We want our own electric retracts with sprung struts for the 1.5 m warbird kits: a left and right main leg, sold as a pair without wheels. Customers bolt them in and plug each leg straight into the receiver with the usual three-pin servo plug, on 4.8 to 6 V and with no extra box. The aircraft weighs up to 4.7 kg and flies from grass, so reckon on a 3 g landing that doesn't bottom the strut, plus 1 g sideways or backwards, all taken at the axle. The legs fold inwards through 90 degrees in at most 6 seconds, with at least 1.2 N m at the pivot at stall, and stay put at both ends with the power off.

The wing is fixed. The rails are 26 mm apart, with four 3 mm screws on 36 mm across by 33 mm along, and the outer edges of the rails are 50 mm apart. The pocket is 30 mm deep and 85 mm long. The legs rake forward 8 degrees. The axle has to be 105 to 150 mm below the mounting face, also with the strut squashed. Wheels are 60 mm in diameter, up to 18 mm wide, 50 g, with a 5 mm bore. They mustn't toe in or out by more than 2 degrees of slop. Keep the pair under 270 g. A bent leg must come off with hand tools without opening the drive, and it should look right on a warbird.

We'd make 3,000 pairs a year and need to land at about 45 euros a pair, tooling spread over four years. We have lathes, mills, a press, a laser, printers and a welding bench here. Our regular suppliers do mouldings in plastic and rubber, castings of most kinds, forgings, headed parts, extrusions, springs, sheet work, circuit boards, plating and paint.

---

**What a landing does to a 138 mm leg**

Each wheel carries 4.7 × 9.81 / 2 = 23 N standing, so a landing is 69 N upward, with 23 N sideways or backward. I put the pivot 5.5 mm inside the mounting face and the axle 138 mm from it. Sideways, that is 23 × 138 = 3.2 N m about the pivot. Lifting is a small job beside this: the wheel needs 0.05 × 9.81 × 138 = 68 N mm, and a strut of some 50 g centred 85 mm out adds about 42. The drive must lift 0.11 N m and the structure must hold 3.2 N m, so I want the two kept apart.

**Moving the leg, then taking the load off the drive**

A worm on a toothed sector is compact, but even the full depth of the pocket leaves room for a sector of only about 15 mm radius. Every hard landing would then put 3,200 / 15 = 210 N on one tooth. A lead screw with its nut linked to the trunnion is better, yet at the ends of the swing the same moment still pushes about 3,200 / 24 = 133 N along the screw.

So I use a lead screw 12 mm behind the pivot, with a cross-pin nut in a fork on the trunnion. Running from -12 to +12 mm swings the leg 90 degrees. The nut then travels on to 13.75 mm, leaves the slot and slides under a flat on one prong, whose back lies against a ledge in the housing. The leg is trapped both ways and the screw sees no thrust from it. The prong sees about 3,200 / 14 = 230 N. Pushed one way, that goes straight into the ledge; the other way, it goes through the nut's two journals into grooves in the side walls, at about 33 MPa on 3.5 mm² each.

The motor is a bought 10 × 12 mm N20 gearmotor, 50:1, 625 rpm at 6 V. On a 4-40 thread (0.635 mm lead) the nut moves 6.6 mm/s, so 27.5 mm takes 4.2 s. Stall torque of 0.106 N m at 16% efficiency gives 168 N, or 168 × 12 = 2.0 N m at mid-swing, where the lever is shortest, before friction in fork and pivot. Rated torque gives 32 N and 0.38 N m, over three times the lifting load. The lead angle is under 5 degrees, so greased steel in brass holds itself without a brake.

The gearmotor's own bearing shouldn't take 168 N. The screw's head is therefore a 6 mm collar running between two PTFE washers against ribs of the housing, and it floats on the D shaft through a loose socket. The screw is headed and thread-rolled in 23MnB4; the nut is turned brass.

The trunnion has a fork, lock flats, pockets and a slot for the screw to swing through. Milled, that is several set-ups 6,000 times a year. Die-cast in zinc, only its two bores need reaming. I considered casting the pivot in one with it. But two set screws inside the pivot clamp the leg's pin, and at 0.4 N m each pushes with about 670 N, which stretches the 5.6 mm² left beside the cross hole. That is 120 MPa, permanently, and zinc creeps. The pivot is a separate turned steel pin.

**A body that opens along the mechanism**

The body splits on the middle plane of the swing, so the whole drive lies down into one half and the other closes over it with five screws. Milled aluminium halves at, say, 20 minutes each would be 4,000 machine hours a year. The cost aim rules that out, so both halves are moulded in PA6-GF30 with 1.5 mm side walls and 1.2 mm ribs. The pivot seats are reamed to 7.02 mm. A backward load puts 3,200 / 17 = 190 N on each seat, about 7 MPa.

The mounting flange is a separate 2.5 mm moulding, 41 × 44 mm, because it has to tie the two halves together across their split. Its slot is open toward the motor so that the leg can fold. Four 2 mm screws hold it. A side load gives 23 × 132 / 24 = 127 N on a pair, or 63 N a screw. The upward load acts 17 mm ahead of the pivot and adds 17 + 36 N, so the worst screw sees about 120 N, over 3.1 mm of full thread.

**A strut that springs but does not steer**

A 5 mm pin joins trunnion and strut and carries the 8 degree bend. Where it leaves the trunnion, side and upward loads together make 3.1 N m, or 250 MPa. Mild steel would take a set there, so it is tempered 42CrMo4.

The strut is a 9.5 mm tube with a 7.45 mm hollow piston, 12 mm of stroke and 20 mm of guidance when extended. The spring gives 5.8 N/mm with 1.5 mm preload: it sags 2.5 mm standing and uses 10.4 mm at 69 N. A long M3 screw in the tube's web guides the spring and stops the piston on an O-ring, so no slot weakens the tube.

Something must keep the wheel straight. A pin in a slot at 3.7 mm radius with 0.1 mm of play already gives 1.5 degrees, and lets in grit. Scissor links look right on a warbird and have wider hinges. They are pressed from 0.6 mm strip, on collars wrapped from the same strip and brazed to tube and sleeve. The wide hinges are reamed in line and the rivets rolled until just free.

From the sleeve, a 6 mm mild steel rod bends round the tyre to the axle boss, which puts the wheel's middle on the strut's axis. Landing loads then hardly twist the strut. The rod sees about 80 MPa. It is TIG-welded at both ends and dressed, and the bores are reamed afterwards.

No single piece is handed. The pin turns over to rake the other way, and the lower collar is brazed on the other side of the leg. One set of tools therefore serves both legs.

**Wires, assembly and repair**

The controller board lies along the back of the housing, under screw and motor. Two small switches on it are pressed by an acetal cam on the nut. The motor plugs into the board. The receiver lead is soldered to it and pinched where it leaves the tail, and no wire crosses a moving joint. A 1.5 A resettable fuse guards against a short. A stalled motor draws only 1.6 A, which may not trip it, so the controller must cut a jammed motor.

The board goes into one half, then the drive, held by motor and pivot, then the cover, label and flange. The strut is built apart: weld, braze, ream, paint, then piston, spring, stop screw, links and axle. It slides onto the pin last.

**Check against the brief**

- Pocket and rails: met. The body is 74 mm long, 26 mm deep and 23.7 mm wide over the flange-screw bosses, for 85, 30 and 26 mm; the holes are on 36 × 33 mm.
- Axle height: met, 132 mm extended and 120 mm fully compressed, within 105 to 150. Rake is 8 degrees.
- Landing at 3 g: met on the spring, 10.4 of 12 mm, or 10.9 with the backward load. It bottoms at 79 N, so the order must hold its rate above 5.4 N/mm. Under the side and backward loads the pin and rod hold, with yields of about 900 and 235 MPa; trunnion, ledge and flange plate must still be worked out, then all tested.
- Wheel: met. A 60 × 18 mm wheel clears the sleeve by 4.5 mm, the bent rod by 1.5 mm and the boss by 1.25 mm. There are 23.7 mm between boss and clip, so it needs spacers, which aren't in the model yet.
- Swing time: 4.2 s at 6 V by working; about 5.2 s plus load at 4.8 V, of 6 s allowed, to be tested.
- Pivot torque: 2.0 N m at 6 V and 1.6 N m at 4.8 V, before friction, against 1.2 N m; to be tested.
- Holding without power: met by the locks at both ends: they engage at 12.4 mm and the nut stops at 13.75.
- Toe play: estimated at 1.4 degrees of 2, but a 5 mm bore on the 4.9 mm axle adds 0.2 / 18, or 0.6 degrees, so the axle must fit closer; to be tested.
- Mass: estimated at 230 g the pair; to be weighed.
- Receiver connection: drawn with one plug a leg and no box, but not shown to work. The controller's circuit is only outlined; its layout and firmware are still to be done. The left lead is drawn only 6 cm long outside the housing; the buyer must give the distance to the receiver.
- Repair: met. One set screw frees the strut. A bent pin means taking the unit out of the wing, as its screws face the rails.
- Cost: not costed against the 45 euros; before release that needs quotes, with tooling spread over 12,000 pairs. Moulded and cast bodies, pressed links, a bought gearmotor and unhanded pieces serve it.

Weak spots still open: the strut has no damping and nothing is sealed, so it needs cleaning and grease. The 0.2 mm of play in the nut's grooves lets the axle move up to 2 mm, and pivot clearances add an estimated 1.6 mm. Whether this upkeep and play will do on grass is for the buyer to say. With the leg up, the axle's tip stands nearly 10 mm proud of the mounting face; 4 mm can come off it, and I must ask what room the wing leaves for the rest.

design.py (build123d, millimetres) builds the pieces and their assembly, and ends with product, the parts list, where each made piece names the folder of its shop programs. Its other words: bodies: what moves as one, the first standing still; show: about six seconds of the product at work; stands: false if it is held, hung or bolted down; mounted: what a wall, door or bench holds; part_of: the larger machine; carries: the load of its use; yearly: how many are made in a year; spec: the ratings, loads, sizes and flows of such a product. Part 1 of 2:

FILE: design.py
"""A right and a left electric main retract with sprung struts, for a .46-size model warbird."""
import functools
import math

from build123d import *


# ---- Drive unit: origin on the pivot, x toward the motor, y out of the flange, z along the pivot
HEAD_X, SHOULDER_X, TAIL_X = -21, 15.5, 53
TOP_Y, BACK_Y = 5.5, -20.5
HEAD_HALF, TAIL_HALF = 10.5, 9
WALL, SKIN = 1.2, 1.5  # rim and ribs, side walls
DRAFT, CORE_DRAFT = 1, 0.6
FIT, CHAMFER = 0.1, 0.3  # round what lies in a moulded pocket; lead-ins
SHOULDER_R, BACK_CHAMFER = 2.5, 0.8
NECK_X, NECK_L = 19.5, 1.5  # the tail narrows here
BEVEL_DEEP, BEVEL_WIDE = 4.7, 2.3  # along the tail's upper edges
SCREW_Y = -12  # lead screw and motor, behind the pivot

# N20 gearmotor, 10 x 12 face; its D shaft is ordered cut down from the catalogue's 9.3
MOTOR_X = 24.2
MOTOR_W, MOTOR_H, GEARBOX_L, CAN_L = 12, 10, 9, 15
SHAFT_D, SHAFT_FLAT, SHAFT_L = 3, 2.5, 4.1
MOTOR_BOSS_D, MOTOR_BOSS_H, MOTOR_HOLES = 4, 0.8, 9
TERMINAL_AT, TERMINAL_L = 4, 2
MOTOR_END_X = MOTOR_X + GEARBOX_L + CAN_L
GEARBOX_END_X = MOTOR_X + GEARBOX_L + 0.25  # only the gearbox is held lengthwise: the can's end is free
CRADLE_X, CRADLE_Z, CRADLE_Y = MOTOR_END_X - 7, 4.7, SCREW_Y - 4.2  # the motor's plug and lead pass under the cradles

FLOOR_Y = BACK_Y + WALL
LEDGE_Y = SCREW_Y + MOTOR_H / 2 + FIT  # over the motor; the fork's prongs stop under it
TAIL_Y = LEDGE_Y + WALL
NOTCH_Y = -4.8  # the shoulder is open above this, for the folded leg

# Case screws: place, height of the head's seat, and the walls that each boss is tied to
CASE_SCREW_D, CASE_SCREW_L, CASE_HEAD_D, CASE_HEAD_H = 1.4, 13, 2.66, 1.16
CASE_PILOT, CASE_CLEAR, CASE_COUNTERBORE, CASE_BOSS_R, CASE_COLLAR_R = 1.15, 1.6, 2.9, 1.7, 2.3
SCREW_INSET, LOW_ROW_Y, HIGH_ROW_Y = 2.5, -16.3, -8
HEAD_SEAT, TAIL_SEAT, BEVEL_SEAT = 9.2, 7.7, 6.9
CASE_SCREWS = [
    (HEAD_X + SCREW_INSET, LOW_ROW_Y, HEAD_SEAT, (180, 270)),
    (HEAD_X + SCREW_INSET, -1.7, HEAD_SEAT, (180,)),
    (17.2, HIGH_ROW_Y, HEAD_SEAT, (0, 90)),
    (TAIL_X - SCREW_INSET, LOW_ROW_Y, TAIL_SEAT, (0, 270)),
    (TAIL_X - SCREW_INSET, HIGH_ROW_Y, BEVEL_SEAT, (0, 90)),
]
PEGS, PEG_D, PEG_H = [(-19, 3.5), (21.2, -7.3)], 1.4, 1.5  # locate the halves

# Flange plate
FLANGE_L, FLANGE_W, FLANGE_T, FLANGE_R = 41, 44, 2.5, 3.5
FLANGE_X = HEAD_X + FLANGE_L / 2
MOUNT_ALONG, MOUNT_ACROSS, MOUNT_D, MOUNT_SINK = 33, 36, 3.2, 6.2  # four 3 mm screws into the wing's rails
FLANGE_SLOT_X, FLANGE_SLOT_W = -6.5, 13.6
FLANGE_SCREWS = [(-13.5, 6.1), (10.5, 9.75)]  # x, and z to each side
FLANGE_SCREW_D, FLANGE_SCREW_L, FLANGE_HEAD_D = 2, 8, 4
FLANGE_PILOT, FLANGE_PILOT_DEEP, FLANGE_CLEAR, FLANGE_BOSS_R = 1.6, 6.2, 2.2, 2.1

# Label
LABEL_X, LABEL_L, LABEL_W, LABEL_T, LABEL_R = 37, 16, 9, 0.1, 0.6
RECESS_L, RECESS_DEEP = 17.5, 0.2

# Trunnion and pivot
SWING = 90
TRUNNION_W, QUADRANT_R, HUB_R = 13, 14.75, 5.5
RIM, RIB = 1.3, 1.1
WEB = 6.7  # between the pockets
SEAM_H, SEAM_W = 0.1, 0.4  # the die's parting, along the back
CHEEK_Z, SEAT_Z = TRUNNION_W / 2 + 2 * FIT, TRUNNION_W / 2 + FIT  # the side walls' ribs, and their pivot bosses
FORK_W, FORK_STEP_Y, PRONG_X, PRONG_ROOT_X = 9, -3.5, 15.2, 13.8
LEDGE_X = PRONG_ROOT_X + 0.3
SCREW_SLOT_W, SCREW_SLOT_R = 3.4, 10.2  # lets the lead screw through the fork
PIVOT_BORE, PIVOT_D, PIVOT_SEAT = 7, 6.97, 7.02  # bore and seats are reamed
PIVOT_COLLAR_D, PIVOT_COLLAR_T, PIVOT_FLAT, PIVOT_CROSS = 8, 0.6, 3.6, 5.2  # the collar sets the cross hole's depth and angle

# Lead screw 4-40 UNC, nut and striker, greased
THREAD_D, LEAD, THREAD_BLANK = 2.845, 0.635, 2.43
COUPLER_D, COUPLER_L, D_SOCKET_DEEP, D_SOCKET_PLAY, END_FLOAT = 6, 3.4, 2.6, 0.15, 0.15
SCREW_NECK_D, SCREW_NECK_L, SCREW_CONE_L = 2.9, 0.7, 0.5
WASHER_BORE, WASHER_T = 3.2, 0.5
COUPLER_X = MOTOR_X - WALL - WASHER_T - END_FLOAT
THRUST_BOX_X = COUPLER_X - COUPLER_L - END_FLOAT - WASHER_T - WALL
THREAD_END_X, TIP_D, TIP_L, TIP_RIB_X = -16.7, 2.1, 2.4, -17.2
# To each side of the pivot: the leg is locked from 12.4, the switch closes at 13.45, the braked nut stands at NUT_END, and NUT_STOP ends its groove
NUT_END, NUT_STOP = 13.75, 14.5
FORK_SLOT, NUT_D, NUT_W, NUT_FLATS = 5.3, 4.9, 9.2, 4.3  # the prong locks on a flat of the nut
JOURNAL_D, JOURNAL_FLATS, NUT_L = 3.5, 2.6, 17.6  # and the journals' flats bear on the rails
GROOVE_W = JOURNAL_FLATS + 2 * FIT  # a running fit between moulded, drafted rails
STRIKER_R, STRIKER_T, STRIKER_BORE, CAM_DROP, CAM_FLAT, CAM_RAMP = 2.6, 1.8, 3.42, 3.8, 0.6, 45

# Board and end switches
BOARD_X0, BOARD_X1, BOARD_W, BOARD_T = -16.6, 44.5, 15, 0.8
BOARD_Y = FLOOR_Y + FIT
BOARD_LUGS = (-12, 12)
SWITCH_X, SWITCH_Z = 14.8, NUT_W / 2 + STRIKER_T / 2
SWITCH_L, SWITCH_W, SWITCH_H, PLUNGER_D, PLUNGER_L = 2.8, 2.8, 2.2, 1.2, 2
CAM_LIFT, PLUNGER_PRESS, PLUNGER_TRAVEL = 0.8, 0.6, 1.1  # it closes at 0.3, and is pressed 0.6 with the nut at NUT_END
SWITCH_LEGS = 1.4
LEAD_PAD_X, LEAD_PAD_Z, LEAD_PAD_PITCH = 39.8, -5.8, 2.2  # beside the round of the motor's can, with 2.4 of room over the solder

# The motor's plug and socket, Molex Pico-Lock at 1.5
SOCKET_X, SOCKET_MOUTH_Z, SOCKET_W, SOCKET_H, SOCKET_L = 20.5, 3.3, 6.75, 2, 6.1
MOTOR_PLUG_W, MOTOR_PLUG_T, MOTOR_PLUG_IN, MOTOR_PLUG_OUT, MOTOR_PLUG_PITCH = 5.2, 1.3, 4.4, 1.2, 1.5
SOCKET_Y = BOARD_Y + BOARD_T + SOCKET_H / 2

# Lead with its JR servo plug, three contacts at 2.54
WIRE_D, MOTOR_WIRE_D = 1.1, 0.8
GRIP_X, GRIP_L, GRIP_GAP = 50.5, 1, 0.9  # a bead that pinches the lead where it leaves
LEAD_Y = FLOOR_Y + WIRE_D / 2
PLUG_L, PLUG_W, PLUG_T, PLUG_PITCH = 14, 7.8, 2.7, 2.54
PLUG_X, PLUG_Y = -16, -12

# ---- Strut: z from the top of its tube toward the wheel
RAKE = 8
PIN_D, PIN_BEND_AT, PIN_BEND_R = 5, 19, 40
PIN_BORE, PIN_END, PIN_CHAMFER = 5.03, -2.9, 0.6
TUBE_AT = 5  # from the pin's bend
FLAT_AT, FLAT_L, FLAT_R = 2.1, 2.6, 1  # flats for the set screws
SET_D, SET_L, PIVOT_SET_L, SET_KEY = 3, 4, 5, 1.5  # ISO 4026 M3, tightened to 0.4 N m
CLAMP_AT = 5.5
TUBE_D, TUBE_L, MOUTH_D = 9.5, 45, 7.5
PIN_DEEP, TUBE_WEB, STROKE = 9.5, 3.5, 12
TUBE_FLOOR = PIN_DEEP + TUBE_WEB
SLIDE_PLAY, PRESS, EDGE = 0.05, 0.03, 0.2  # the slide is greased
PISTON_OUT = 20
PISTON_D, PISTON_AT = MOUTH_D - SLIDE_PLAY, TUBE_FLOOR + STROKE
SLEEVE_AT, SLEEVE_L = TUBE_L + PISTON_OUT, 15.5
SLEEVE_DEEP, PISTON_LEAD = 14, 0.6
PISTON_L = SLEEVE_AT + SLEEVE_DEEP - PISTON_AT
# A long screw in the tube's web guides the spring; a floor in the piston lands on a rubber ring under its head
STOP_L, STOP_HEAD_D, STOP_HEAD_H, STOP_KEY, STOP_CLEAR = 55, 5.5, 3, 2.5, 3.2  # ISO 4762 M3
STOP_AT = PIN_DEEP + 0.5 + STOP_L
RING_BORE, RING_CORD, RING_GAP, PISTON_FLOOR = 3, 1, 0.9, 1.5
SPRING_L = STOP_AT - RING_GAP - PISTON_FLOOR - TUBE_FLOOR
SPRING_BORE, SPRING_D, SPRING_WIRE, SPRING_COILS, SPRING_PRELOAD = 5.8, 5.6, 1.1, 28, 1.5  # 5.8 N/mm: 9 N extended, 79 N at full stroke
SPRING_DEEP = SPRING_L - STROKE
LEG_D = 6
LEG_OFFSET, LEG_R, LEG_TURN, LEG_STRAIGHT_AT = 16, 20, 62, 93.5
AXLE_AT, BOSS_D, BOSS_L, BOSS_X = 115, 9.5, 9.5, 15
AXLE_BORE, AXLE_D, AXLE_L, AXLE_BACK, AXLE_DOME = 5, 4.9, 36, 1.1, 0.9
AXLE_NECK_L = 3.15  # for the set screw
CLIP_GROOVE, CLIP_D, CLIP_T, CLIP_FROM_TIP = 3.2, 7, 0.6, 1.1  # DIN 6799 3.2
CLIP_TURN = 200
BRAZE_GAP = 0.05
SLEEVE_BLEND_R, BOSS_BLEND_R = 1.5, 3  # the dressed weld fillets

# Scissors
STRIP_T, STRIP_BEND_R = 0.6, 0.5
EAR_PLAY = 0.03  # each rivet is set until its hinge is just free: the wheel's toe has 1.4 degrees of play in all
COLLAR_W, LUG_HALF, LUG_R, HINGE_OUT = 6, 3.9, 1.9, 6
HINGE_HOLE, HINGE_PLAY, KNEE_HOLE, KNEE_PLAY = 2, 0.03, 1.6, 0.1  # the wide hinges are reamed in line
UPPER_HINGE_AT, LOWER_HINGE_AT = TUBE_L - COLLAR_W / 2, SLEEVE_AT + COLLAR_W / 2
LINK_L = 18.3
LINK_HALF = LUG_HALF + EAR_PLAY + STRIP_T
NOSE_HALF, NOSE_SHIFT = 1.45, (STRIP_T + EAR_PLAY) / 2  # the noses of two equal links interleave
EAR_R, NOSE_R, WEB_Z = 2, 1.4, 2.6
EAR_TOP = 1.6  # the ears end under the channel's bend, which would rub on the collar's lugs
KNEE_Z = 0.2
KNEE_X = math.sqrt(LINK_L**2 - KNEE_Z**2)
WEB_FROM, WEB_TO, CREASE_X, NOSE_X, CREASE_R = 1.2, 16.2, 4.5, 14.8, 2
WINDOW = [(3.5, -2.9), (10, 0), (3.5, 2.9)]
WINDOW_R = 0.9
LINK_PIN = dict(d=HINGE_HOLE - HINGE_PLAY, grip=2 * LINK_HALF, head=3.2, high=0.6, tail=2.9, dimple=1.4)
KNEE_PIN = dict(d=KNEE_HOLE - KNEE_PLAY, grip=2 * (NOSE_HALF + NOSE_SHIFT) + EAR_PLAY, head=2.3, high=0.5, tail=2.2, dimple=1.1)
KNEE_AT = (UPPER_HINGE_AT + LOWER_HINGE_AT) / 2
LINK_ANGLE = math.degrees(math.acos((KNEE_AT - UPPER_HINGE_AT) / LINK_L))
LINK_SWING = math.degrees(math.acos((KNEE_AT - UPPER_HINGE_AT - STROKE / 2) / LINK_L)) - LINK_ANGLE
KNEE_OUT = HINGE_OUT + LINK_L * math.sin(math.radians(LINK_ANGLE))

UP = (Align.CENTER, Align.CENTER, Align.MIN)
DOWN = (Align.CENTER, Align.CENTER, Align.MAX)


def span(x0, x1, y0, y1, r=0, mode=Mode.ADD):
    """A rectangle between its edges, in the open sketch."""
    with Locations(((x0 + x1) / 2, (y0 + y1) / 2)):
        if r:
            RectangleRounded(x1 - x0, y1 - y0, r, mode=mode)
        else:
            Rectangle(x1 - x0, y1 - y0, mode=mode)


def corners(sketch, *points):
    """The corners of a sketch that lie nearest to these points."""
    return [min(sketch.vertices(), key=lambda v: math.dist((v.X, v.Y), p)) for p in points]


def turned(points):
    """Half the section of a turned piece, as (radius, z)."""
    with BuildSketch(Plane.XZ) as section:
        Polygon(*points, align=None)
    return section.sketch


# ---------------------------------------------------------------- housing
def tail_relief(inset):
    """What narrows and bevels the tail, on the outside or, inset by a wall, on the inside."""
    slope = Vector(0, -BEVEL_DEEP, BEVEL_WIDE)
    start = NECK_X - 1.5 * inset
    with BuildPart() as relief:
        with BuildSketch(Plane.XZ):
            Polygon((start, HEAD_HALF - inset), (start + NECK_L, TAIL_HALF - inset), (60, TAIL_HALF - inset), (60, 14), (start, 14), align=None)
        extrude(amount=25, both=True)
        with BuildSketch(Plane((0, TAIL_Y, TAIL_HALF - BEVEL_WIDE), x_dir=(1, 0, 0), z_dir=slope)):
            Polygon((NECK_X + 2.5, -inset), (60, -inset), (60, 4), (NECK_X - 1.5, 4), align=None)
        extrude(amount=slope.length + 1, both=True)
    return relief.part


def screw_bosses(screws, radius):
    """Round bosses, each tied to the walls next to it."""
    with BuildSketch() as bosses:
        for x, y, _, ties in screws:
            with Locations((x, y)):
                Circle(radius)
                for angle in ties:
                    with Locations(Rot(0, 0, angle)):
                        span(0, 4, -radius, radius)
    return bosses.sketch


@functools.cache
def housing_outside():
    """The outer body of the half at +z."""
    recess = [(LABEL_X + s * (RECESS_L / 2 + k * RECESS_DEEP), TAIL_Y - (1 - k) * RECESS_DEEP) for s, k in ((1, 1), (1, 0), (-1, 0), (-1, 1))]
    boss_x, boss_z = FLANGE_SCREWS[1]
    with BuildPart() as body:
        with BuildSketch() as outline:
            Polygon((HEAD_X, BACK_Y), (TAIL_X, BACK_Y), (TAIL_X, TAIL_Y), *recess, (SHOULDER_X, TAIL_Y), (SHOULDER_X, TOP_Y + 2), (HEAD_X, TOP_Y + 2), align=None)
            fillet(corners(outline, (SHOULDER_X, TAIL_Y)), SHOULDER_R)
            fillet(corners(outline, (HEAD_X, BACK_Y), (TAIL_X, BACK_Y), (TAIL_X, TAIL_Y)), 0.9)
        extrude(amount=HEAD_HALF, taper=DRAFT)
        add(tail_relief(0), mode=Mode.SUBTRACT)
        for start, half in ((HEAD_X, HEAD_HALF), (NECK_X + NECK_L, TAIL_HALF)):  # broken edge along the back
            with BuildSketch(Plane.YZ.offset(start)):
                Polygon((BACK_Y, half - BACK_CHAMFER), (BACK_Y + 3, half - BACK_CHAMFER + 3), (BACK_Y, half + 3), align=None)
            extrude(amount=TAIL_X - start, mode=Mode.SUBTRACT)
        with BuildSketch(Plane.XY.offset(HEAD_HALF - 0.5)):  # boss of the outer flange screw
            span(boss_x - FLANGE_BOSS_R, boss_x + FLANGE_BOSS_R, TOP_Y - FLANGE_PILOT_DEEP - 1, TOP_Y + 1.5)
        extrude(amount=boss_z + FLANGE_BOSS_R - HEAD_HALF + 0.5, taper=DRAFT)
        fillet(body.edges().group_by(Axis.Z)[-1].filter_by(Axis.Y), 1.2)
        split(bisect_by=Plane.XZ.offset(-TOP_Y), keep=Keep.TOP)  # flat seat of the flange
    return body.part


@functools.cache
def housing_room(cover):
    """The room in the half at +z, between its ribs, rails and bosses."""
    deep = HEAD_HALF - SKIN
    skin = Plane.XY.offset(deep)
    inner_x, inner_top = HEAD_X + WALL, TOP_Y - WALL
    box_half, rail_half, groove_end = COUPLER_D / 2 + 2 * FIT, GROOVE_W / 2 + SKIN, NUT_STOP + JOURNAL_D / 2
    ledge = [(LEDGE_X, LEDGE_Y), (LEDGE_X, NOTCH_Y - 0.5), (SHOULDER_X - WALL, NOTCH_Y)]  # the down stop, close to the quadrant
    board_top = BOARD_Y + BOARD_T + 1.5 * FIT

    def stand(height):
        extrude(amount=height - deep, taper=CORE_DRAFT, mode=Mode.SUBTRACT)

    with BuildPart() as room:
        with BuildSketch() as outline:
            Polygon((inner_x, FLOOR_Y), (TAIL_X - WALL, FLOOR_Y), (TAIL_X - WALL, LEDGE_Y), *ledge, (SHOULDER_X - WALL, inner_top), (inner_x, inner_top), align=None)
        extrude(amount=deep, taper=CORE_DRAFT)
        add(tail_relief(SKIN), mode=Mode.SUBTRACT)
        # up to the parting: screw bosses, thrust box, rib of the screw's tip, up-stop ledge, peg block
        with BuildSketch(skin):
            add(screw_bosses(CASE_SCREWS, CASE_BOSS_R + FIT))
        stand(0)
        with BuildSketch(skin):
            span(THRUST_BOX_X, MOTOR_X + FIT, CRADLE_Y, TAIL_Y, 0.6)
        stand(0)
        with BuildSketch(skin):
            span(TIP_RIB_X - SKIN, TIP_RIB_X, LOW_ROW_Y, LEDGE_Y + 0.5)
        stand(0)
        with BuildSketch(skin):
            span(HEAD_X, -LEDGE_X, LEDGE_Y - FIT, TAIL_Y + FIT, 0.4)
            span(HEAD_X, PEGS[0][0] + 2, PEGS[0][1] - 2, TOP_Y + 1, 1.5)
        stand(0)
        if cover:
            for screw in CASE_SCREWS:  # collars under the counterbores
                with BuildSketch(skin):
                    add(screw_bosses([screw], CASE_COLLAR_R))
                stand(screw[2] - 1)
        # up to the trunnion's cheek: guide rails, pivot boss, its rib, lugs over the board
        with BuildSketch(skin):
            span(TIP_RIB_X - 0.6, THRUST_BOX_X + 0.6, SCREW_Y - rail_half, SCREW_Y + rail_half)
        stand(CHEEK_Z)
        with BuildSketch(skin):
            Circle(PIVOT_SEAT / 2 + SKIN)
            span(-PIVOT_SEAT / 2 - SKIN, PIVOT_SEAT / 2 + SKIN, 0, TOP_Y)
        stand(SEAT_Z)
        with BuildSketch(skin):
            span(-WALL / 2, WALL / 2, SCREW_Y + rail_half - 0.5, -PIVOT_SEAT / 2)
            for x in BOARD_LUGS:
                span(x - WALL / 2, x + WALL / 2, BACK_Y, SCREW_Y - rail_half + 0.5)
            span(BOARD_X1 - WALL, BOARD_X1 + FIT + WALL, BACK_Y, FLOOR_Y + 2.3)
        stand(CHEEK_Z)
        # pads beside the gearbox's plates, and two cradles of the can, of which the first stands behind the rear plate
        with BuildSketch(skin):
            for x0, x1 in ((MOTOR_X - 0.7, MOTOR_X + WALL), (GEARBOX_END_X - WALL, GEARBOX_END_X + WALL), (CRADLE_X - WALL / 2, CRADLE_X + WALL / 2)):
                span(x0, x1, CRADLE_Y, TAIL_Y)
        stand(CRADLE_Z)
        with BuildSketch(Plane.YZ.offset(MOTOR_X + GEARBOX_L)):
            with Locations((SCREW_Y, 0)):
                Circle(MOTOR_W / 2 + FIT)
            span(BACK_Y, 0, -MOTOR_W, CRADLE_Z - 0.5, mode=Mode.SUBTRACT)
        extrude(amount=CAN_L - 3)
        for x, z in FLANGE_SCREWS:
            with BuildSketch(skin):
                span(x - FLANGE_BOSS_R, x + FLANGE_BOSS_R, TOP_Y - FLANGE_PILOT_DEEP - 1, TOP_Y)
            stand(z - FLANGE_BOSS_R)
        # pockets: gearbox, board, thrust collar, lead
        for edges, height in (
            ((MOTOR_X, GEARBOX_END_X, SCREW_Y - MOTOR_H / 2 - FIT, LEDGE_Y), MOTOR_W / 2 + 0.05),
            ((BOARD_X0 - FIT, BOARD_X1 + FIT, FLOOR_Y, board_top), BOARD_W / 2 + FIT),
            ((THRUST_BOX_X + WALL, MOTOR_X - WALL, SCREW_Y - box_half, SCREW_Y + box_half, 0.4), TAIL_HALF - SKIN - FIT),
            ((MOTOR_END_X, TAIL_X + 1, FLOOR_Y, FLOOR_Y + WALL), 1.5 * WIRE_D + 0.05),
        ):
            with BuildSketch():
                span(*edges)
            extrude(amount=height, taper=CORE_DRAFT)
        with BuildSketch():  # the trunnion's opening
            span(-HUB_R - SEAM_H - 2 * FIT, NECK_X, NOTCH_Y, TOP_Y + 1)
        extrude(amount=SEAT_Z, taper=CORE_DRAFT)
        with BuildSketch():  # grips the lead
            span(GRIP_X - GRIP_L / 2, GRIP_X + GRIP_L / 2, FLOOR_Y + GRIP_GAP, FLOOR_Y + 2 * WALL, 0.3)
        extrude(amount=2 * WIRE_D, mode=Mode.SUBTRACT)
        with BuildSketch(Plane.XY.offset(CHEEK_Z)):  # groove of the nut
            span(-groove_end, groove_end, SCREW_Y - GROOVE_W / 2, SCREW_Y + GROOVE_W / 2, 0.5)
        extrude(amount=deep - CHEEK_Z, taper=CORE_DRAFT)
        # lead-ins: thrust washers, gearbox in front and behind, nut, board
        for z, edges in (
            (0, (THRUST_BOX_X + WALL - CHAMFER, MOTOR_X - WALL + CHAMFER, SCREW_Y - 2.7, SCREW_Y + 2.7)),
            (0, (MOTOR_X - CHAMFER, MOTOR_X + 2, CRADLE_Y - 1, LEDGE_Y - FIT)),
            (CRADLE_Z, (GEARBOX_END_X - 2, GEARBOX_END_X + CHAMFER, CRADLE_Y - 1, LEDGE_Y - FIT)),
            (CHEEK_Z, (-groove_end - CHAMFER, groove_end + CHAMFER, SCREW_Y - GROOVE_W / 2 - CHAMFER, SCREW_Y + GROOVE_W / 2 + CHAMFER)),
            (CHEEK_Z, (BOARD_X0 + 1, BOARD_X1 + FIT + CHAMFER, BOARD_Y + FIT, board_top + CHAMFER)),
        ):
            with BuildSketch(Plane.XY.offset(z)):
                span(*edges)
            extrude(amount=1.5 * CHAMFER, taper=45)
        # half-round seats of the screw's tip and neck, and of the gearbox's boss
        for x0, x1, d in ((TIP_RIB_X - 2, TIP_RIB_X + 0.5, TIP_D + 2 * FIT), (THRUST_BOX_X - 0.5, THRUST_BOX_X + 2, WASHER_BORE), (MOTOR_X - 2, MOTOR_X + 0.5, MOTOR_BOSS_D + 2 * FIT)):
            with BuildSketch(Plane.YZ.offset(x0)):
                with Locations((SCREW_Y, 0)):
                    Circle(d / 2)
                span(BACK_Y, 0, -d, 0, mode=Mode.SUBTRACT)
            extrude(amount=x1 - x0)
        with Locations((0, 0, SEAT_Z)):  # the pivot's seat
            Cylinder(PIVOT_SEAT / 2, HEAD_HALF, align=UP)
            Cone(PIVOT_SEAT / 2 + CHAMFER, PIVOT_SEAT / 2, CHAMFER, align=UP)
    return room.part


def flange_pilots():
    """The cored holes of the flange screws, in the half at +z."""
    with BuildPart() as pilots:
        with BuildSketch(Plane.XZ.offset(-TOP_Y)):
            with Locations(*FLANGE_SCREWS):
                Circle(FLANGE_PILOT / 2 + 0.03)
        extrude(amount=FLANGE_PILOT_DEEP, taper=CORE_DRAFT)
    return pilots.part


def counterbores():
    with BuildPart() as bores:
        for x, y, seat, _ in CASE_SCREWS:
            with BuildSketch(Plane.XY.offset(seat)):
                with Locations((x, y)):
                    Circle(CASE_COUNTERBORE / 2)
            extrude(amount=4, taper=-DRAFT)
    return bores.part


def make_housing_cover():
    with BuildPart() as cover:
        add(housing_outside())
        add([housing_room(True), flange_pilots(), counterbores()], mode=Mode.SUBTRACT)
        with BuildSketch():
            with Locations(*[s[:2] for s in CASE_SCREWS]):
                Circle(CASE_CLEAR / 2 + 0.05)
        extrude(amount=HEAD_HALF, taper=CORE_DRAFT, mode=Mode.SUBTRACT)
        with BuildSketch():
            with Locations(*PEGS):
                Circle(PEG_D / 2 + 0.05)
        extrude(amount=PEG_H + 0.4, taper=DRAFT, mode=Mode.SUBTRACT)
    return cover.part


def make_housing_case():
    with BuildPart() as case:
        add(housing_outside())
        add([housing_room(False), flange_pilots()], mode=Mode.SUBTRACT)
        for x, y, seat, _ in CASE_SCREWS:
            with BuildSketch():
                with Locations((x, y)):
                    Circle(CASE_PILOT / 2 + 0.02)
            extrude(amount=CASE_SCREW_L - seat + 0.8, taper=CORE_DRAFT, mode=Mode.SUBTRACT)
        with BuildSketch():
            with Locations(*PEGS):
                Circle(PEG_D / 2)
        extrude(amount=-PEG_H, taper=DRAFT)
        chamfer(case.edges().group_by(Axis.Z)[0], CHAMFER)
        mirror(about=Plane.XY, mode=Mode.REPLACE)
    return case.part


def flange_outside():
    """The flange without its holes: underside on z = 0, the pivot under the origin."""
    with BuildPart() as plate:
        with BuildSketch() as outline:
            with Locations((FLANGE_X, 0)):
                RectangleRounded(FLANGE_L, FLANGE_W, FLANGE_R)
            span(FLANGE_SLOT_X, FLANGE_L, -FLANGE_SLOT_W / 2, FLANGE_SLOT_W / 2, 0.6, Mode.SUBTRACT)
            fillet(corners(outline, *[(HEAD_X + FLANGE_L, s * FLANGE_SLOT_W / 2) for s in (1, -1)]), 1)
        extrude(amount=FLANGE_T, taper=DRAFT)
        fillet(plate.edges().group_by(Axis.Z)[-1], 0.4)
    return plate.part


def make_flange_plate():
    with BuildPart() as plate:
        add(flange_outside())
        with Locations((FLANGE_X, 0, FLANGE_T)):
            with GridLocations(MOUNT_ALONG, MOUNT_ACROSS, 2, 2):
                CounterSinkHole(MOUNT_D / 2, MOUNT_SINK / 2, counter_sink_angle=90)
        with Locations(*[(x, s * z, FLANGE_T) for x, z in FLANGE_SCREWS for s in (1, -1)]):
            CounterSinkHole(FLANGE_CLEAR / 2, FLANGE_HEAD_D / 2, counter_sink_angle=90)
    return plate.part


def make_label():
    with BuildPart() as label:
        with BuildSketch():
            RectangleRounded(LABEL_L, LABEL_W, LABEL_R)
        extrude(amount=LABEL_T)
    return label.part


# ---------------------------------------------------------------- trunnion and drive
def screw_slot():
    """Room for the lead screw over the whole swing, drafted toward -y."""
    top, bottom, slope = 12, -30, math.tan(math.radians(DRAFT))
    with BuildPart() as slot:
        with BuildSketch():
            span(-12, 20, bottom, top)
            with BuildSketch(mode=Mode.SUBTRACT) as hub:
                Polygon((-20, -SCREW_SLOT_R), (SCREW_SLOT_R * (1 - slope), -SCREW_SLOT_R), (SCREW_SLOT_R + 20 * slope, 20), (-20, 20), align=None)
                fillet(corners(hub, (20, -20)), SCREW_SLOT_R - 0.2)
        extrude(amount=4, both=True)
        with BuildSketch(Plane.YZ):
            narrow, wide = SCREW_SLOT_W / 2, SCREW_SLOT_W / 2 + (top - bottom) * slope
            Polygon((top, -narrow), (top, narrow), (bottom, wide), (bottom, -wide), align=None)
        extrude(amount=30, both=True, mode=Mode.INTERSECT)
    return slot.part


def pivot_collar(play):
    with BuildSketch() as section:
        Circle(PIVOT_COLLAR_D / 2 + play)
        span(-PIVOT_D, PIVOT_D, PIVOT_FLAT + play, PIVOT_D, mode=Mode.SUBTRACT)
    return section.sketch


@functools.cache
def trunnion_body():
    """The trunnion with the leg down, before its bores. Each prong of the fork has a lock flat and a back that stops under a ledge."""
    flat_y, half = SCREW_Y + NUT_FLATS / 2, FORK_SLOT / 2
    corner_x = -flat_y + half * math.sqrt(2)
    root = (-SCREW_Y - 0.2) / math.sqrt(2)  # centre of the slot's round end
    side = half / math.sqrt(2)
    arc_end = (PRONG_ROOT_X, -math.sqrt(QUADRANT_R**2 - PRONG_ROOT_X**2))
    heel = Vector(-arc_end[1], -PRONG_ROOT_X)
    touch = heel.normalized().rotate(Axis.Z, -math.degrees(math.acos(HUB_R / heel.length))) * HUB_R
    with BuildPart() as body:
        with BuildSketch() as outline:
            with BuildLine():
                Polyline((-HUB_R, 0), (-HUB_R, QUADRANT_R), (0, QUADRANT_R))
                RadiusArc((0, QUADRANT_R), arc_end, QUADRANT_R)
                Polyline(arc_end, (PRONG_ROOT_X, LEDGE_Y), (PRONG_X, LEDGE_Y), (PRONG_X, flat_y), (corner_x, flat_y), (root + side, side - root))  # the fork
                ThreePointArc((root + side, side - root), (root - side, side - root), (root - side, -side - root))
                Polyline((root - side, -side - root), (-flat_y, -corner_x), (-flat_y, -PRONG_X), (-LEDGE_Y, -PRONG_X), (-LEDGE_Y, -PRONG_ROOT_X), heel, touch)
                RadiusArc(touch, (-HUB_R, 0), HUB_R)
            make_face()
            fillet(corners(outline, (-HUB_R, QUADRANT_R), (heel.X, heel.Y)), 0.5)
            fillet(corners(outline, (PRONG_X, flat_y), (-flat_y, -PRONG_X), (PRONG_ROOT_X, LEDGE_Y), (-LEDGE_Y, -PRONG_ROOT_X)), 0.3)
        extrude(amount=TRUNNION_W / 2, dir=(0, 0, 1))
        draft([f for f in body.faces() if f.bounding_box().size.Z > 1], Plane.XY, DRAFT)
        with BuildSketch(Plane.XY.offset(TRUNNION_W / 2)) as step:  # the fork is narrower, for the striker
            span(-10, 20, -20, FORK_STEP_Y)
            Circle(HUB_R - 0.6, mode=Mode.SUBTRACT)
        extrude(amount=(FORK_W - TRUNNION_W) / 2, taper=3, mode=Mode.SUBTRACT)
        with BuildSketch(Plane.XY.offset(TRUNNION_W / 2)) as pockets:
            Circle(QUADRANT_R - RIM)
            span(RIB / 2, QUADRANT_R, FORK_STEP_Y + RIM, QUADRANT_R, mode=Mode.INTERSECT)
            span(RIM - HUB_R, -RIB / 2, 3.5, QUADRANT_R - RIM)
            Circle(HUB_R, mode=Mode.SUBTRACT)
            fillet(pockets.vertices(), 0.7)
        extrude(amount=(WEB - TRUNNION_W) / 2, taper=3, mode=Mode.SUBTRACT)
        fillet(body.edges().filter_by_position(Axis.Z, WEB / 2 - 0.01, WEB / 2 + 0.01).filter_by(Plane.XY), 0.4)
        with BuildSketch():  # the seam
            Circle(HUB_R + SEAM_H)
            span(-HUB_R - SEAM_H, 0, 0, QUADRANT_R - 0.5)
        extrude(amount=SEAM_W / 2, taper=15)
        mirror(about=Plane.XY)
        add(screw_slot(), mode=Mode.SUBTRACT)
        with BuildSketch(Plane.XY.offset(TRUNNION_W / 2 - PIVOT_COLLAR_T)):  # takes the pivot's collar
            add(pivot_collar(FIT / 2))
        extrude(amount=PIVOT_COLLAR_T, taper=-DRAFT, mode=Mode.SUBTRACT)
    return body.part


def make_trunnion():
    with BuildPart() as trunnion:
        add(trunnion_body())
        Cylinder(PIVOT_BORE / 2, 2 * TRUNNION_W, mode=Mode.SUBTRACT)
        Cylinder(PIN_BORE / 2, 2 * QUADRANT_R, rotation=(-90, 0, 0), align=UP, mode=Mode.SUBTRACT)
        with Locations(Plane.YX.offset(TRUNNION_W / 2)):
            Cone(PIVOT_BORE / 2, PIVOT_BORE / 2 + CHAMFER, CHAMFER, align=DOWN, mode=Mode.SUBTRACT)
        with Locations(Plane.ZX.offset(QUADRANT_R)):
            Cone(PIN_BORE / 2, PIN_BORE / 2 + CHAMFER, CHAMFER, align=DOWN, mode=Mode.SUBTRACT)
    return trunnion.part


def make_pivot():
    with BuildPart() as pivot:
        Cylinder(PIVOT_D / 2, 2 * HEAD_HALF)
        chamfer(pivot.edges().filter_by(GeomType.CIRCLE), CHAMFER)
        with BuildSketch(Plane.XY.offset(TRUNNION_W / 2)):  # lies in the trunnion, shut in by the cover
            add(pivot_collar(0))
        extrude(amount=-PIVOT_COLLAR_T)
        Cylinder(SET_D / 2, 2 * HEAD_HALF, mode=Mode.SUBTRACT)  # M3 from each end
        Cylinder(PIVOT_CROSS / 2, 2 * PIVOT_D, rotation=(90, 0, 0), mode=Mode.SUBTRACT)  # clears the strut pin, which the trunnion locates
        with Locations(Plane.ZX.offset(PIVOT_D / 2)):
            Cone(PIVOT_CROSS / 2, PIVOT_CROSS / 2 + CHAMFER, CHAMFER, align=DOWN, mode=Mode.SUBTRACT)
    return pivot.part


def d_socket(play):
    """The section of the motor's D shaft."""
    with BuildSketch() as section:
        Circle((SHAFT_D + play) / 2)
        span(-SHAFT_D, SHAFT_D, SHAFT_FLAT - SHAFT_D / 2 + play / 2, SHAFT_D, mode=Mode.SUBTRACT)
    return section.sketch


SHANK_FROM = COUPLER_L + SCREW_NECK_L + SCREW_CONE_L
THREAD_FROM, THREAD_TO = SHANK_FROM + LEAD, COUPLER_X - THREAD_END_X
SCREW_L = THREAD_TO + TIP_L


def lead_screw_profile(thread_d):
    collar, neck, blank, crest, tip = COUPLER_D / 2, SCREW_NECK_D / 2, THREAD_BLANK / 2, thread_d / 2, TIP_D / 2
    rise = [(crest, THREAD_FROM)] if crest > blank else []
    fall = [(blank, THREAD_TO - 0.25)] if crest > blank else []
    return [(0, 0), (collar - 0.15, 0), (collar, 0.15), (collar, COUPLER_L - 0.15), (collar - 0.15, COUPLER_L), (neck, COUPLER_L), (neck, COUPLER_L + SCREW_NECK_L), (blank, SHANK_FROM),
            (blank, THREAD_FROM), *rise, (crest, THREAD_TO - 0.25), *fall, (tip, THREAD_TO), (tip, SCREW_L - CHAMFER), (tip - CHAMFER, SCREW_L), (0, SCREW_L)]


def make_lead_screw():
    """Its head floats on the motor's shaft and is the thrust collar, between two PTFE washers."""
    with BuildPart() as screw:
        revolve(turned(lead_screw_profile(THREAD_D)))
        extrude(d_socket(D_SOCKET_PLAY), amount=D_SOCKET_DEEP, mode=Mode.SUBTRACT)
    return screw.part


def two_flats(d, across):
    with BuildSketch() as section:
        Circle(d / 2)
        Rectangle(2 * d, across, mode=Mode.INTERSECT)
    return section.sketch


def make_drive_nut():
    with BuildPart() as nut:
        Cylinder(JOURNAL_D / 2, NUT_L)
        chamfer(nut.edges().filter_by(GeomType.CIRCLE), CHAMFER)
        Box(NUT_D, JOURNAL_FLATS, NUT_L, mode=Mode.INTERSECT)
        extrude(two_flats(NUT_D, NUT_FLATS), amount=NUT_W / 2, both=True)
        Cylinder(THREAD_D / 2, 2 * NUT_D, rotation=(0, 90, 0), mode=Mode.SUBTRACT)  # 4-40 UNC
    return nut.part


def striker_outside():
    ramp_top = -CAM_DROP + (STRIKER_R - CAM_FLAT) * math.tan(math.radians(CAM_RAMP))
    with BuildPart() as striker:
        with BuildSketch():
            Circle(STRIKER_R)
            Polygon((-STRIKER_R, 0), (-STRIKER_R, ramp_top), (-CAM_FLAT, -CAM_DROP), (CAM_FLAT, -CAM_DROP), (STRIKER_R, ramp_top), (STRIKER_R, 0), align=None)
        extrude(amount=STRIKER_T, taper=CORE_DRAFT)
    return striker.part


def make_striker():
    """A cam, keyed on the nut and shut in by the rail, that presses an end switch at each end."""
    with BuildPart() as striker:
        add(striker_outside())
        extrude(two_flats(STRIKER_BORE, JOURNAL_FLATS), amount=STRIKER_T, mode=Mode.SUBTRACT)
        chamfer(striker.faces().sort_by(Axis.Z)[0].inner_wires()[0].edges(), 0.15)
    return striker.part


def make_board():
    with BuildPart() as board:
        with BuildSketch():
            span(BOARD_X0, BOARD_X1, -BOARD_W / 2, BOARD_W / 2)
        extrude(amount=BOARD_T)
    return board.part


# ---------------------------------------------------------------- strut
PIN_TANGENT = PIN_BEND_R * math.tan(math.radians(RAKE / 2))
RAKED = Pos(0, 0, PIN_BEND_AT) * Rot(0, -RAKE, 0) * Pos(0, 0, TUBE_AT)  # the tube's top on the pin
PIN_FLATS = [Location(), Rot(0, 0, 180), RAKED * Pos(0, 0, CLAMP_AT)]


def make_strut_pin():
    bend_end, end = [(RAKED * Pos(0, 0, z)).position for z in (PIN_TANGENT - TUBE_AT, PIN_DEEP)]
    with BuildPart() as pin:
        with BuildLine() as path:
            first = Line((0, 0, PIN_END), (0, 0, PIN_BEND_AT - PIN_TANGENT))
            TangentArc(first @ 1, bend_end, tangent=(0, 0, 1))
            Line(bend_end, end)
        with BuildSketch(Plane.XY.offset(PIN_END)):
            Circle(PIN_D / 2)
        sweep(path=path.line)
        chamfer([f.edge() for f in pin.faces().filter_by(GeomType.PLANE)], PIN_CHAMFER)
        with BuildSketch(*[Plane(place * Plane.XZ.location) for place in PIN_FLATS]):
            span(FLAT_AT, FLAT_AT + 4, -FLAT_L / 2 - FLAT_R, FLAT_L / 2 + FLAT_R, FLAT_R)
        extrude(amount=PIN_D, both=True, mode=Mode.SUBTRACT)
    return pin.part


def make_upper_tube():
    """Bored from both ends, for the strut pin and for the piston; the web between them seats the spring and ends the stroke."""
    outer, pin, bore = TUBE_D / 2, PIN_BORE / 2, MOUTH_D / 2
    with BuildPart() as tube:
        revolve(turned([(0, PIN_DEEP), (pin, PIN_DEEP), (pin, CHAMFER), (pin + CHAMFER, 0), (outer - EDGE, 0), (outer, EDGE), (outer, TUBE_L - CHAMFER), (outer - CHAMFER, TUBE_L),
                        (bore + EDGE, TUBE_L), (bore, TUBE_L - EDGE), (bore, TUBE_FLOOR), (0, TUBE_FLOOR)]))
        Cylinder(SET_D / 2, TUBE_L, align=UP, mode=Mode.SUBTRACT)  # M3, for the stop screw
        with Locations((0, 0, CLAMP_AT)):
            Cylinder(SET_D / 2, TUBE_D, rotation=(0, 90, 0), align=UP, mode=Mode.SUBTRACT)  # M3
    return tube.part


def make_piston():
    """The spring stands on its floor."""
    outer, bore, hole, under = PISTON_D / 2, SPRING_BORE / 2, STOP_CLEAR / 2, SPRING_DEEP + PISTON_FLOOR
    with BuildPart() as piston:
        revolve(turned([(bore, 0), (outer - EDGE, 0), (outer, PISTON_LEAD), (outer, PISTON_L - PISTON_LEAD), (outer - EDGE, PISTON_L), (bore, PISTON_L),
                        (bore, under), (hole, under), (hole, SPRING_DEEP), (bore, SPRING_DEEP)]))
    return piston.part


def make_strut_spring():
    with BuildPart() as spring:
        with BuildSketch():
            Circle(SPRING_D / 2)
            Circle(SPRING_D / 2 - SPRING_WIRE, mode=Mode.SUBTRACT)
        extrude(amount=SPRING_L)
    return spring.part


def make_lower_sleeve():
    with BuildPart() as sleeve:
        Cylinder(TUBE_D / 2, SLEEVE_L, align=UP)
        chamfer(sleeve.edges().filter_by(GeomType.CIRCLE), CHAMFER)
        with Locations(Rot(180, 0, 0)):
            CounterSinkHole((PISTON_D - PRESS) / 2, (PISTON_D - PRESS) / 2 + EDGE, SLEEVE_DEEP, 90)
        Cylinder(SPRING_BORE / 2, SLEEVE_L, align=UP, mode=Mode.SUBTRACT)  # lets in the stop screw and grease
    return sleeve.part


LEG_ROOT = Vector(LEG_OFFSET - LEG_R * (1 - math.cos(math.radians(LEG_TURN))), 0, LEG_STRAIGHT_AT - LEG_R * math.sin(math.radians(LEG_TURN)))
LEG_HEADING = Vector(0, 0, 1).rotate(Axis.Y, LEG_TURN)
LEG_STUB, LEG_END_AT = 4, AXLE_AT - 3  # the rod's ends, which are coped away


def leg_rod():
    """The bent rod before its ends are coped, in the strut's coordinates."""
    start = LEG_ROOT - LEG_HEADING * LEG_STUB
    with BuildPart() as rod:
        with BuildLine() as path:
            Line(start, LEG_ROOT)
            bend = TangentArc(LEG_ROOT, (LEG_OFFSET, 0, LEG_STRAIGHT_AT), tangent=LEG_HEADING)
            Line(bend @ 1, (LEG_OFFSET, 0, LEG_END_AT))
        with BuildSketch(Plane(start, x_dir=(0, 1, 0), z_dir=LEG_HEADING)):
            Circle(LEG_D / 2)
        sweep(path=path.line)
    return rod.part


def make_curved_leg():
    with BuildPart() as leg:
        add(leg_rod())
        Cylinder(TUBE_D / 2 + BRAZE_GAP, AXLE_AT, align=UP, mode=Mode.SUBTRACT)  # coped to the sleeve
        with Locations((BOSS_X, 0, AXLE_AT)):
            Cylinder(BOSS_D / 2 + BRAZE_GAP, 2 * BOSS_L, rotation=(0, 90, 0), mode=Mode.SUBTRACT)  # and to the boss
    return leg.part


def weld_fillet(place, length, radius):
    """The dressed bead between the leg and a round piece of TUBE_D that stands on place."""
    with BuildPart() as bead:
        with Locations(place * Pos(0, 0, -length / 2)):
            post = Cylinder(TUBE_D / 2, 2 * length, rotation=(0, 0, 90), align=UP)
        add(leg_rod())
        fillet([e for e in bead.edges(Select.NEW) if e.geom_type == GeomType.BSPLINE], radius)
        add([post, leg_rod()], mode=Mode.SUBTRACT)
        with Locations(place * Pos(0, 0, CHAMFER)):
            Cylinder(TUBE_D, length - 2 * CHAMFER, align=UP, mode=Mode.INTERSECT)
    return bead.part


def make_sleeve_weld():
    return weld_fillet(Pos(0, 0, SLEEVE_AT + COLLAR_W - CHAMFER), SLEEVE_L - COLLAR_W + CHAMFER, SLEEVE_BLEND_R)


def make_boss_weld():
    return weld_fillet(Pos(BOSS_X - BOSS_L / 2, 0, AXLE_AT) * Rot(0, 90, 0), BOSS_L, BOSS_BLEND_R)


def make_axle_boss():
    with BuildPart() as boss:
        Cylinder(BOSS_D / 2, BOSS_L)
        Cylinder(AXLE_BORE / 2, BOSS_L, mode=Mode.SUBTRACT)
        chamfer(boss.edges().filter_by(GeomType.CIRCLE), CHAMFER)
        Cylinder(SET_D / 2, BOSS_D, rotation=(0, 90, 0), align=UP, mode=Mode.SUBTRACT)  # M3
    return boss.part


AXLE_FROM = -BOSS_L / 2 - AXLE_BACK
AXLE_TO = AXLE_FROM + AXLE_L
CLIP_AT = AXLE_TO - CLIP_FROM_TIP - CLIP_T
CLIP_GROOVE_AT, CLIP_GROOVE_W = CLIP_AT - 0.05, 0.7


def make_axle():
    """For a wheel with a 5 mm bore; the origin is the middle of the boss."""
    with BuildPart() as axle:
        with Locations((0, 0, AXLE_FROM)):
            Cylinder(AXLE_D / 2, AXLE_L, align=UP)
        fillet(axle.edges().filter_by(GeomType.CIRCLE), AXLE_DOME)
        with BuildSketch(Plane.XZ):
            span(FLAT_AT, AXLE_D, -AXLE_NECK_L / 2, AXLE_NECK_L / 2)
            span(CLIP_GROOVE / 2, AXLE_D, CLIP_GROOVE_AT, CLIP_GROOVE_AT + CLIP_GROOVE_W)
        revolve(mode=Mode.SUBTRACT)
    return axle.part


COLLAR_R = TUBE_D / 2 + BRAZE_GAP
LUG_TURN = math.degrees(math.acos((LUG_HALF + STRIP_BEND_R) / (COLLAR_R + STRIP_T + STRIP_BEND_R)))  # past the half circle
LUG_ROOT = (COLLAR_R + STRIP_T + STRIP_BEND_R) * math.sin(math.radians(LUG_TURN))


def lug_outline():
    """A lug of the collar, about its hole: the strip's full width at the root, round at the tip."""
    root = Vector(LUG_ROOT + 0.3 - HINGE_OUT, COLLAR_W / 2)
    touch = root.normalized().rotate(Axis.Z, -math.degrees(math.acos(LUG_R / root.length))) * LUG_R
    return root, touch


def make_link_collar():
    """A strip wrapped round the tube, with two lugs toward +x."""
    middle, turn = COLLAR_R + STRIP_T / 2, math.radians(LUG_TURN)
    root, touch = lug_outline()
    with BuildPart() as collar:
        with BuildSketch():
            with BuildLine():
                wrap = ThreePointArc((middle * math.sin(turn), -middle * math.cos(turn)), (-middle, 0), (middle * math.sin(turn), middle * math.cos(turn)))
                for end, side in ((0, -1), (1, 1)):
                    bend = TangentArc(wrap @ end, (LUG_ROOT, side * (LUG_HALF - STRIP_T / 2)), tangent=(wrap % end) * side)
                    Line(bend @ 1, (HINGE_OUT + LUG_R + 1, side * (LUG_HALF - STRIP_T / 2)))
                offset(amount=STRIP_T / 2)
            make_face()
        extrude(amount=COLLAR_W / 2, both=True)
        with BuildSketch(Plane.XZ.shift_origin((HINGE_OUT, 0, 0))):
            with BuildLine():
                Polyline(touch, root, (-15, root.Y), (-15, -root.Y), (root.X, -root.Y), (touch.X, -touch.Y))
                ThreePointArc((touch.X, -touch.Y), (LUG_R, 0), touch)
            make_face()
            Circle(HINGE_HOLE / 2, mode=Mode.SUBTRACT)
        extrude(amount=TUBE_D, both=True, mode=Mode.INTERSECT)
    return collar.part


def link_form(inset, reach=4):
    """The outside of the link's channel or, inset by the strip, its inside; it runs on by reach at each end and below."""
    edge = lambda s: [(-reach - 1, s * LINK_HALF), (CREASE_X, s * LINK_HALF), (NOSE_X, s * NOSE_HALF + NOSE_SHIFT), (KNEE_X + reach + 1, s * NOSE_HALF + NOSE_SHIFT)]
    with BuildPart() as form:
        with BuildSketch(Plane.XY.offset(WEB_Z - inset)) as plan:
            Polygon(*edge(-1), *edge(1)[::-1], align=None)
            fillet(corners(plan, *edge(1)[1:3], *edge(-1)[1:3]), CREASE_R)
            if inset:
                offset(amount=-inset, kind=Kind.INTERSECTION)
        extrude(amount=inset - WEB_Z - reach)
        fillet([e for e in form.edges().group_by(Axis.Z)[-1] if e.bounding_box().size.X > 0.01], STRIP_BEND_R + STRIP_T - inset)
    return form.part


def make_scissor_link():
    """A pressed channel: the origin is on its wide hinge, the knee toward +x, the web toward +z."""
    with BuildPart() as link:
        add(link_form(0))
        add(link_form(STRIP_T), mode=Mode.SUBTRACT)
        with BuildSketch(Plane.XZ):  # from the side
            Polygon((0, -EAR_R), (CREASE_X, -EAR_R), (NOSE_X, KNEE_Z - NOSE_R), (KNEE_X, KNEE_Z - NOSE_R), (KNEE_X, KNEE_Z + NOSE_R), (WEB_TO, KNEE_Z + NOSE_R), (WEB_TO - 3, WEB_Z + 1), (0, WEB_Z + 1), align=None)
            for centre, radius, hole in (((0, 0), EAR_R, HINGE_HOLE), ((KNEE_X, KNEE_Z), NOSE_R, KNEE_HOLE)):
                with Locations(centre):
                    Circle(radius)
                    Circle(hole / 2, mode=Mode.SUBTRACT)
            span(-EAR_R, WEB_FROM, EAR_TOP, WEB_Z + 2, mode=Mode.SUBTRACT)
        extrude(amount=2 * LINK_HALF, both=True, mode=Mode.INTERSECT)
        with BuildSketch(Plane.XY.offset(WEB_Z)) as window:
            Polygon(*WINDOW, align=None)
            fillet(window.vertices(), WINDOW_R)
        extrude(amount=-2 * STRIP_T, mode=Mode.SUBTRACT)
    return link.part


def hinge_pin(d, grip, head, high, tail, dimple):
    """A hollow-ended rivet as rolled over: its head on z = 0, its shank toward -z."""
    shank, end = d / 2, -grip - high
    hollow = [(0, end + 0.8), (dimple / 2, end)]
    with BuildPart() as pin:
        revolve(turned([*hollow, (tail / 2 - 0.25, end), (tail / 2, end + 0.25), (tail / 2, -grip), (shank, -grip), (shank, 0), (head / 2, 0), (head / 2, high - 0.2), (head / 2 - 0.2, high), (0, high)]))
    return pin.part


def make_link_pin():
    return hinge_pin(**LINK_PIN)


def make_knee_pin():
    return hinge_pin(**KNEE_PIN)

# ---------------------------------------------------------------- bought parts
def make_gearmotor():
    end = -GEARBOX_L - CAN_L
    with BuildPart() as motor:
        Box(MOTOR_W, MOTOR_H, 1.5, align=DOWN)  # front plate
        with Locations((0, 0, -GEARBOX_L), (0, 0, -5.5)):
            Box(MOTOR_W, MOTOR_H, 0.8, align=UP)  # rear and middle plates
        with Locations(*[(s * (MOTOR_W / 2 - 1.1), s * (1.1 - MOTOR_H / 2), -0.5) for s in (1, -1)]):
            Cylinder(1, GEARBOX_L - 1, align=DOWN)  # posts
        with Locations((-1.8, -1.8, -GEARBOX_L), (2.6, 1.8, -GEARBOX_L)):
            Cylinder(2.9, 3.2, align=UP)  # first gears
        Cylinder(MOTOR_BOSS_D / 2, MOTOR_BOSS_H, align=UP)
        Cylinder(SHAFT_D / 2 + 0.03, 4, mode=Mode.SUBTRACT)
        with GridLocations(MOTOR_HOLES, 1, 2, 1):
            Cylinder(0.8, 4, mode=Mode.SUBTRACT)
        with BuildSketch(Plane.XY.offset(-GEARBOX_L)):
            Circle(MOTOR_W / 2)
            Rectangle(MOTOR_W + 1, MOTOR_H, mode=Mode.INTERSECT)
        extrude(amount=-CAN_L)
        with Locations((0, 0, end)):
            Cylinder(2.5, 1, align=DOWN)  # rear bearing
            with GridLocations(2 * TERMINAL_AT, 1, 2, 1):
                Box(0.4, 1.8, TERMINAL_L, align=DOWN)
    return motor.part


def make_gearmotor_shaft():
    with BuildPart() as shaft:
        with Locations((0, 0, -4.5)):
            Cylinder(SHAFT_D / 2, 5.5, align=UP)
        extrude(d_socket(0), amount=SHAFT_L)
        with BuildSketch(Plane.XY.offset(-4.5)):
            Circle(3.3)
            with PolarLocations(3.5, 22):
                Rectangle(0.9, 0.5)  # teeth of the last gear
        extrude(amount=2.8)
    return shaft.part


def make_thrust_washer():
    with BuildPart() as washer:
        Cylinder(COUPLER_D / 2, WASHER_T, align=UP)
        Hole(WASHER_BORE / 2)
    return washer.part


def motor_plug_body(play):
    """The origin is in the socket's mouth."""
    with BuildPart() as body:
        with BuildSketch(Plane.XY.offset(-MOTOR_PLUG_IN)) as section:
            Rectangle(MOTOR_PLUG_W + play, MOTOR_PLUG_T + play)
            chamfer(section.vertices().group_by(Axis.Y)[-1], 0.3)  # keys it
        extrude(amount=MOTOR_PLUG_IN + MOTOR_PLUG_OUT)
    return body.part


def make_motor_socket():
    with BuildPart() as socket:
        Box(SOCKET_W, SOCKET_H, SOCKET_L, align=DOWN)
        add(motor_plug_body(0.06), mode=Mode.SUBTRACT)
        with Locations((0, -0.15, 0.7 - MOTOR_PLUG_IN)):
            Box(2 * SOCKET_W, 0.8, 1.1, mode=Mode.SUBTRACT)  # latch windows
        with Locations(*[(k * MOTOR_PLUG_PITCH / 2, 0.1 - SOCKET_H / 2, -SOCKET_L) for k in (1, -1)]):
            Box(0.4, 0.2, 0.8)  # solder tails
    return socket.part


def make_motor_plug():
    half, nose = MOTOR_PLUG_W / 2, -MOTOR_PLUG_IN
    with BuildPart() as plug:
        add(motor_plug_body(0))
        with BuildSketch(Plane.XZ.offset(0.15)):  # a barb on a sprung arm at each side
            Polygon((half, nose + 0.2), (half + 0.35, nose + 1.2), (half, nose + 1.2), align=None)
            mirror(about=Plane.YZ)
        extrude(amount=0.3, both=True)
        with Locations(*[(k * (half - 0.65), 0, nose) for k in (1, -1)]):
            Box(0.5, SOCKET_H, MOTOR_PLUG_IN, align=UP, mode=Mode.SUBTRACT)
        with Locations(*[(k * MOTOR_PLUG_PITCH / 2, 0, MOTOR_PLUG_OUT) for k in (1, -1)]):
            Box(0.9, 0.9, 3, mode=Mode.SUBTRACT)  # the wires enter here
    return plug.part


def make_end_switch():
    with BuildPart() as case:
        Box(SWITCH_L, SWITCH_W, SWITCH_H, align=UP)
        with Locations(*[(k * SWITCH_LEGS / 2, SWITCH_W / 2, 0) for k in (1, -1)]):
            Box(0.6, 1.6, 0.2, align=UP)  # solder legs
        with Locations((0, 0, 0.3)):
            Cylinder(PLUNGER_D / 2 + 0.03, SWITCH_H, align=UP, mode=Mode.SUBTRACT)
    return case.part


def make_switch_plunger():
    """The origin is its tip."""
    with BuildPart() as plunger:
        with Locations((0, 0, -PLUNGER_D / 2)):
            Sphere(PLUNGER_D / 2)
            Cylinder(PLUNGER_D / 2, PLUNGER_L - PLUNGER_D / 2, align=DOWN)
    return plunger.part


def make_servo_plug():
    """The wires enter at x = 0."""
    with BuildPart() as plug:
        with BuildSketch(Plane.YZ) as section:
            Rectangle(PLUG_W, PLUG_T)
            chamfer(section.vertices().group_by(Axis.Y)[-1], 0.6)  # keys it in the receiver
        extrude(amount=PLUG_L)
        with GridLocations(1, PLUG_PITCH, 1, 3):
            Box(4, 1.6, 1.6, mode=Mode.SUBTRACT)
            with Locations((PLUG_L, 0, 0)):
                Box(10, 0.9, 0.9, mode=Mode.SUBTRACT)
            with Locations((7, 0, PLUG_T / 2)):
                Box(4, 1.5, 0.6, mode=Mode.SUBTRACT)  # latch windows
    return plug.part


def cross_recess(top, size):
    with BuildPart() as recess:
        with BuildSketch(Plane.XZ.offset(-size / 10), Plane.YZ.offset(-size / 10)):
            Polygon((-size / 2, top), (-size / 8, top - size / 2), (size / 8, top - size / 2), (size / 2, top), align=None)
        extrude(amount=size / 5)
    return recess.part


def make_case_screw():
    shank, head = CASE_SCREW_D / 2, CASE_HEAD_D / 2
    with BuildPart() as screw:
        revolve(turned([(0, -CASE_SCREW_L), (0.15, -CASE_SCREW_L), (shank, 1.1 - CASE_SCREW_L), (shank, 0), (head, 0), (head, 0.67), (0.95, CASE_HEAD_H), (0, CASE_HEAD_H)]))
        add(cross_recess(CASE_HEAD_H, 1.7), mode=Mode.SUBTRACT)
    return screw.part


def make_flange_screw():
    shank, head = FLANGE_SCREW_D / 2, FLANGE_HEAD_D / 2
    with BuildPart() as screw:
        revolve(turned([(0, -FLANGE_SCREW_L), (0.1, -FLANGE_SCREW_L), (shank, 2.4 - FLANGE_SCREW_L), (shank, shank - head), (head, 0), (0, 0)]))
        add(cross_recess(0, 2.4), mode=Mode.SUBTRACT)
    return screw.part


def grub_screw(length):
    with BuildPart() as screw:
        Cylinder(SET_D / 2, length, align=DOWN)
        chamfer(screw.edges().group_by(Axis.Z)[0], 0.36)
        with BuildSketch():
            RegularPolygon(SET_KEY / 2, 6, major_radius=False)
        extrude(amount=-1.56, mode=Mode.SUBTRACT)
    return screw.part


def make_set_screw():
    return grub_screw(SET_L)


def make_pivot_screw():
    return grub_screw(PIVOT_SET_L)


def make_stop_screw():
    with BuildPart() as screw:
        Cylinder(SET_D / 2, STOP_L, align=DOWN)
        chamfer(screw.edges().group_by(Axis.Z)[0], CHAMFER)
        Cylinder(STOP_HEAD_D / 2, STOP_HEAD_H, align=UP)
        with BuildSketch(Plane.XY.offset(STOP_HEAD_H)):
            RegularPolygon(STOP_KEY / 2, 6, major_radius=False)
        extrude(amount=-1.3, mode=Mode.SUBTRACT)
    return screw.part


def make_rebound_ring():
    with BuildPart() as ring:
        Torus((RING_BORE + RING_CORD) / 2, RING_CORD / 2)
    return ring.part


def make_wheel_clip():
    with BuildPart() as clip:
        with BuildSketch():
            Circle(CLIP_D / 2)
            Circle(CLIP_D / 2 - 1.1, mode=Mode.SUBTRACT)
            with PolarLocations(CLIP_GROOVE / 2 + 0.45, 3, 180):
                Rectangle(1.6, 1.2)  # three claws
            Circle(CLIP_GROOVE / 2, mode=Mode.SUBTRACT)
            Polygon((0, -1.35), (1, -1.35), (CLIP_D, -2.8), (CLIP_D, 2.8), (1, 1.35), (0, 1.35), align=None, mode=Mode.SUBTRACT)
        extrude(amount=CLIP_T)
    return clip.part
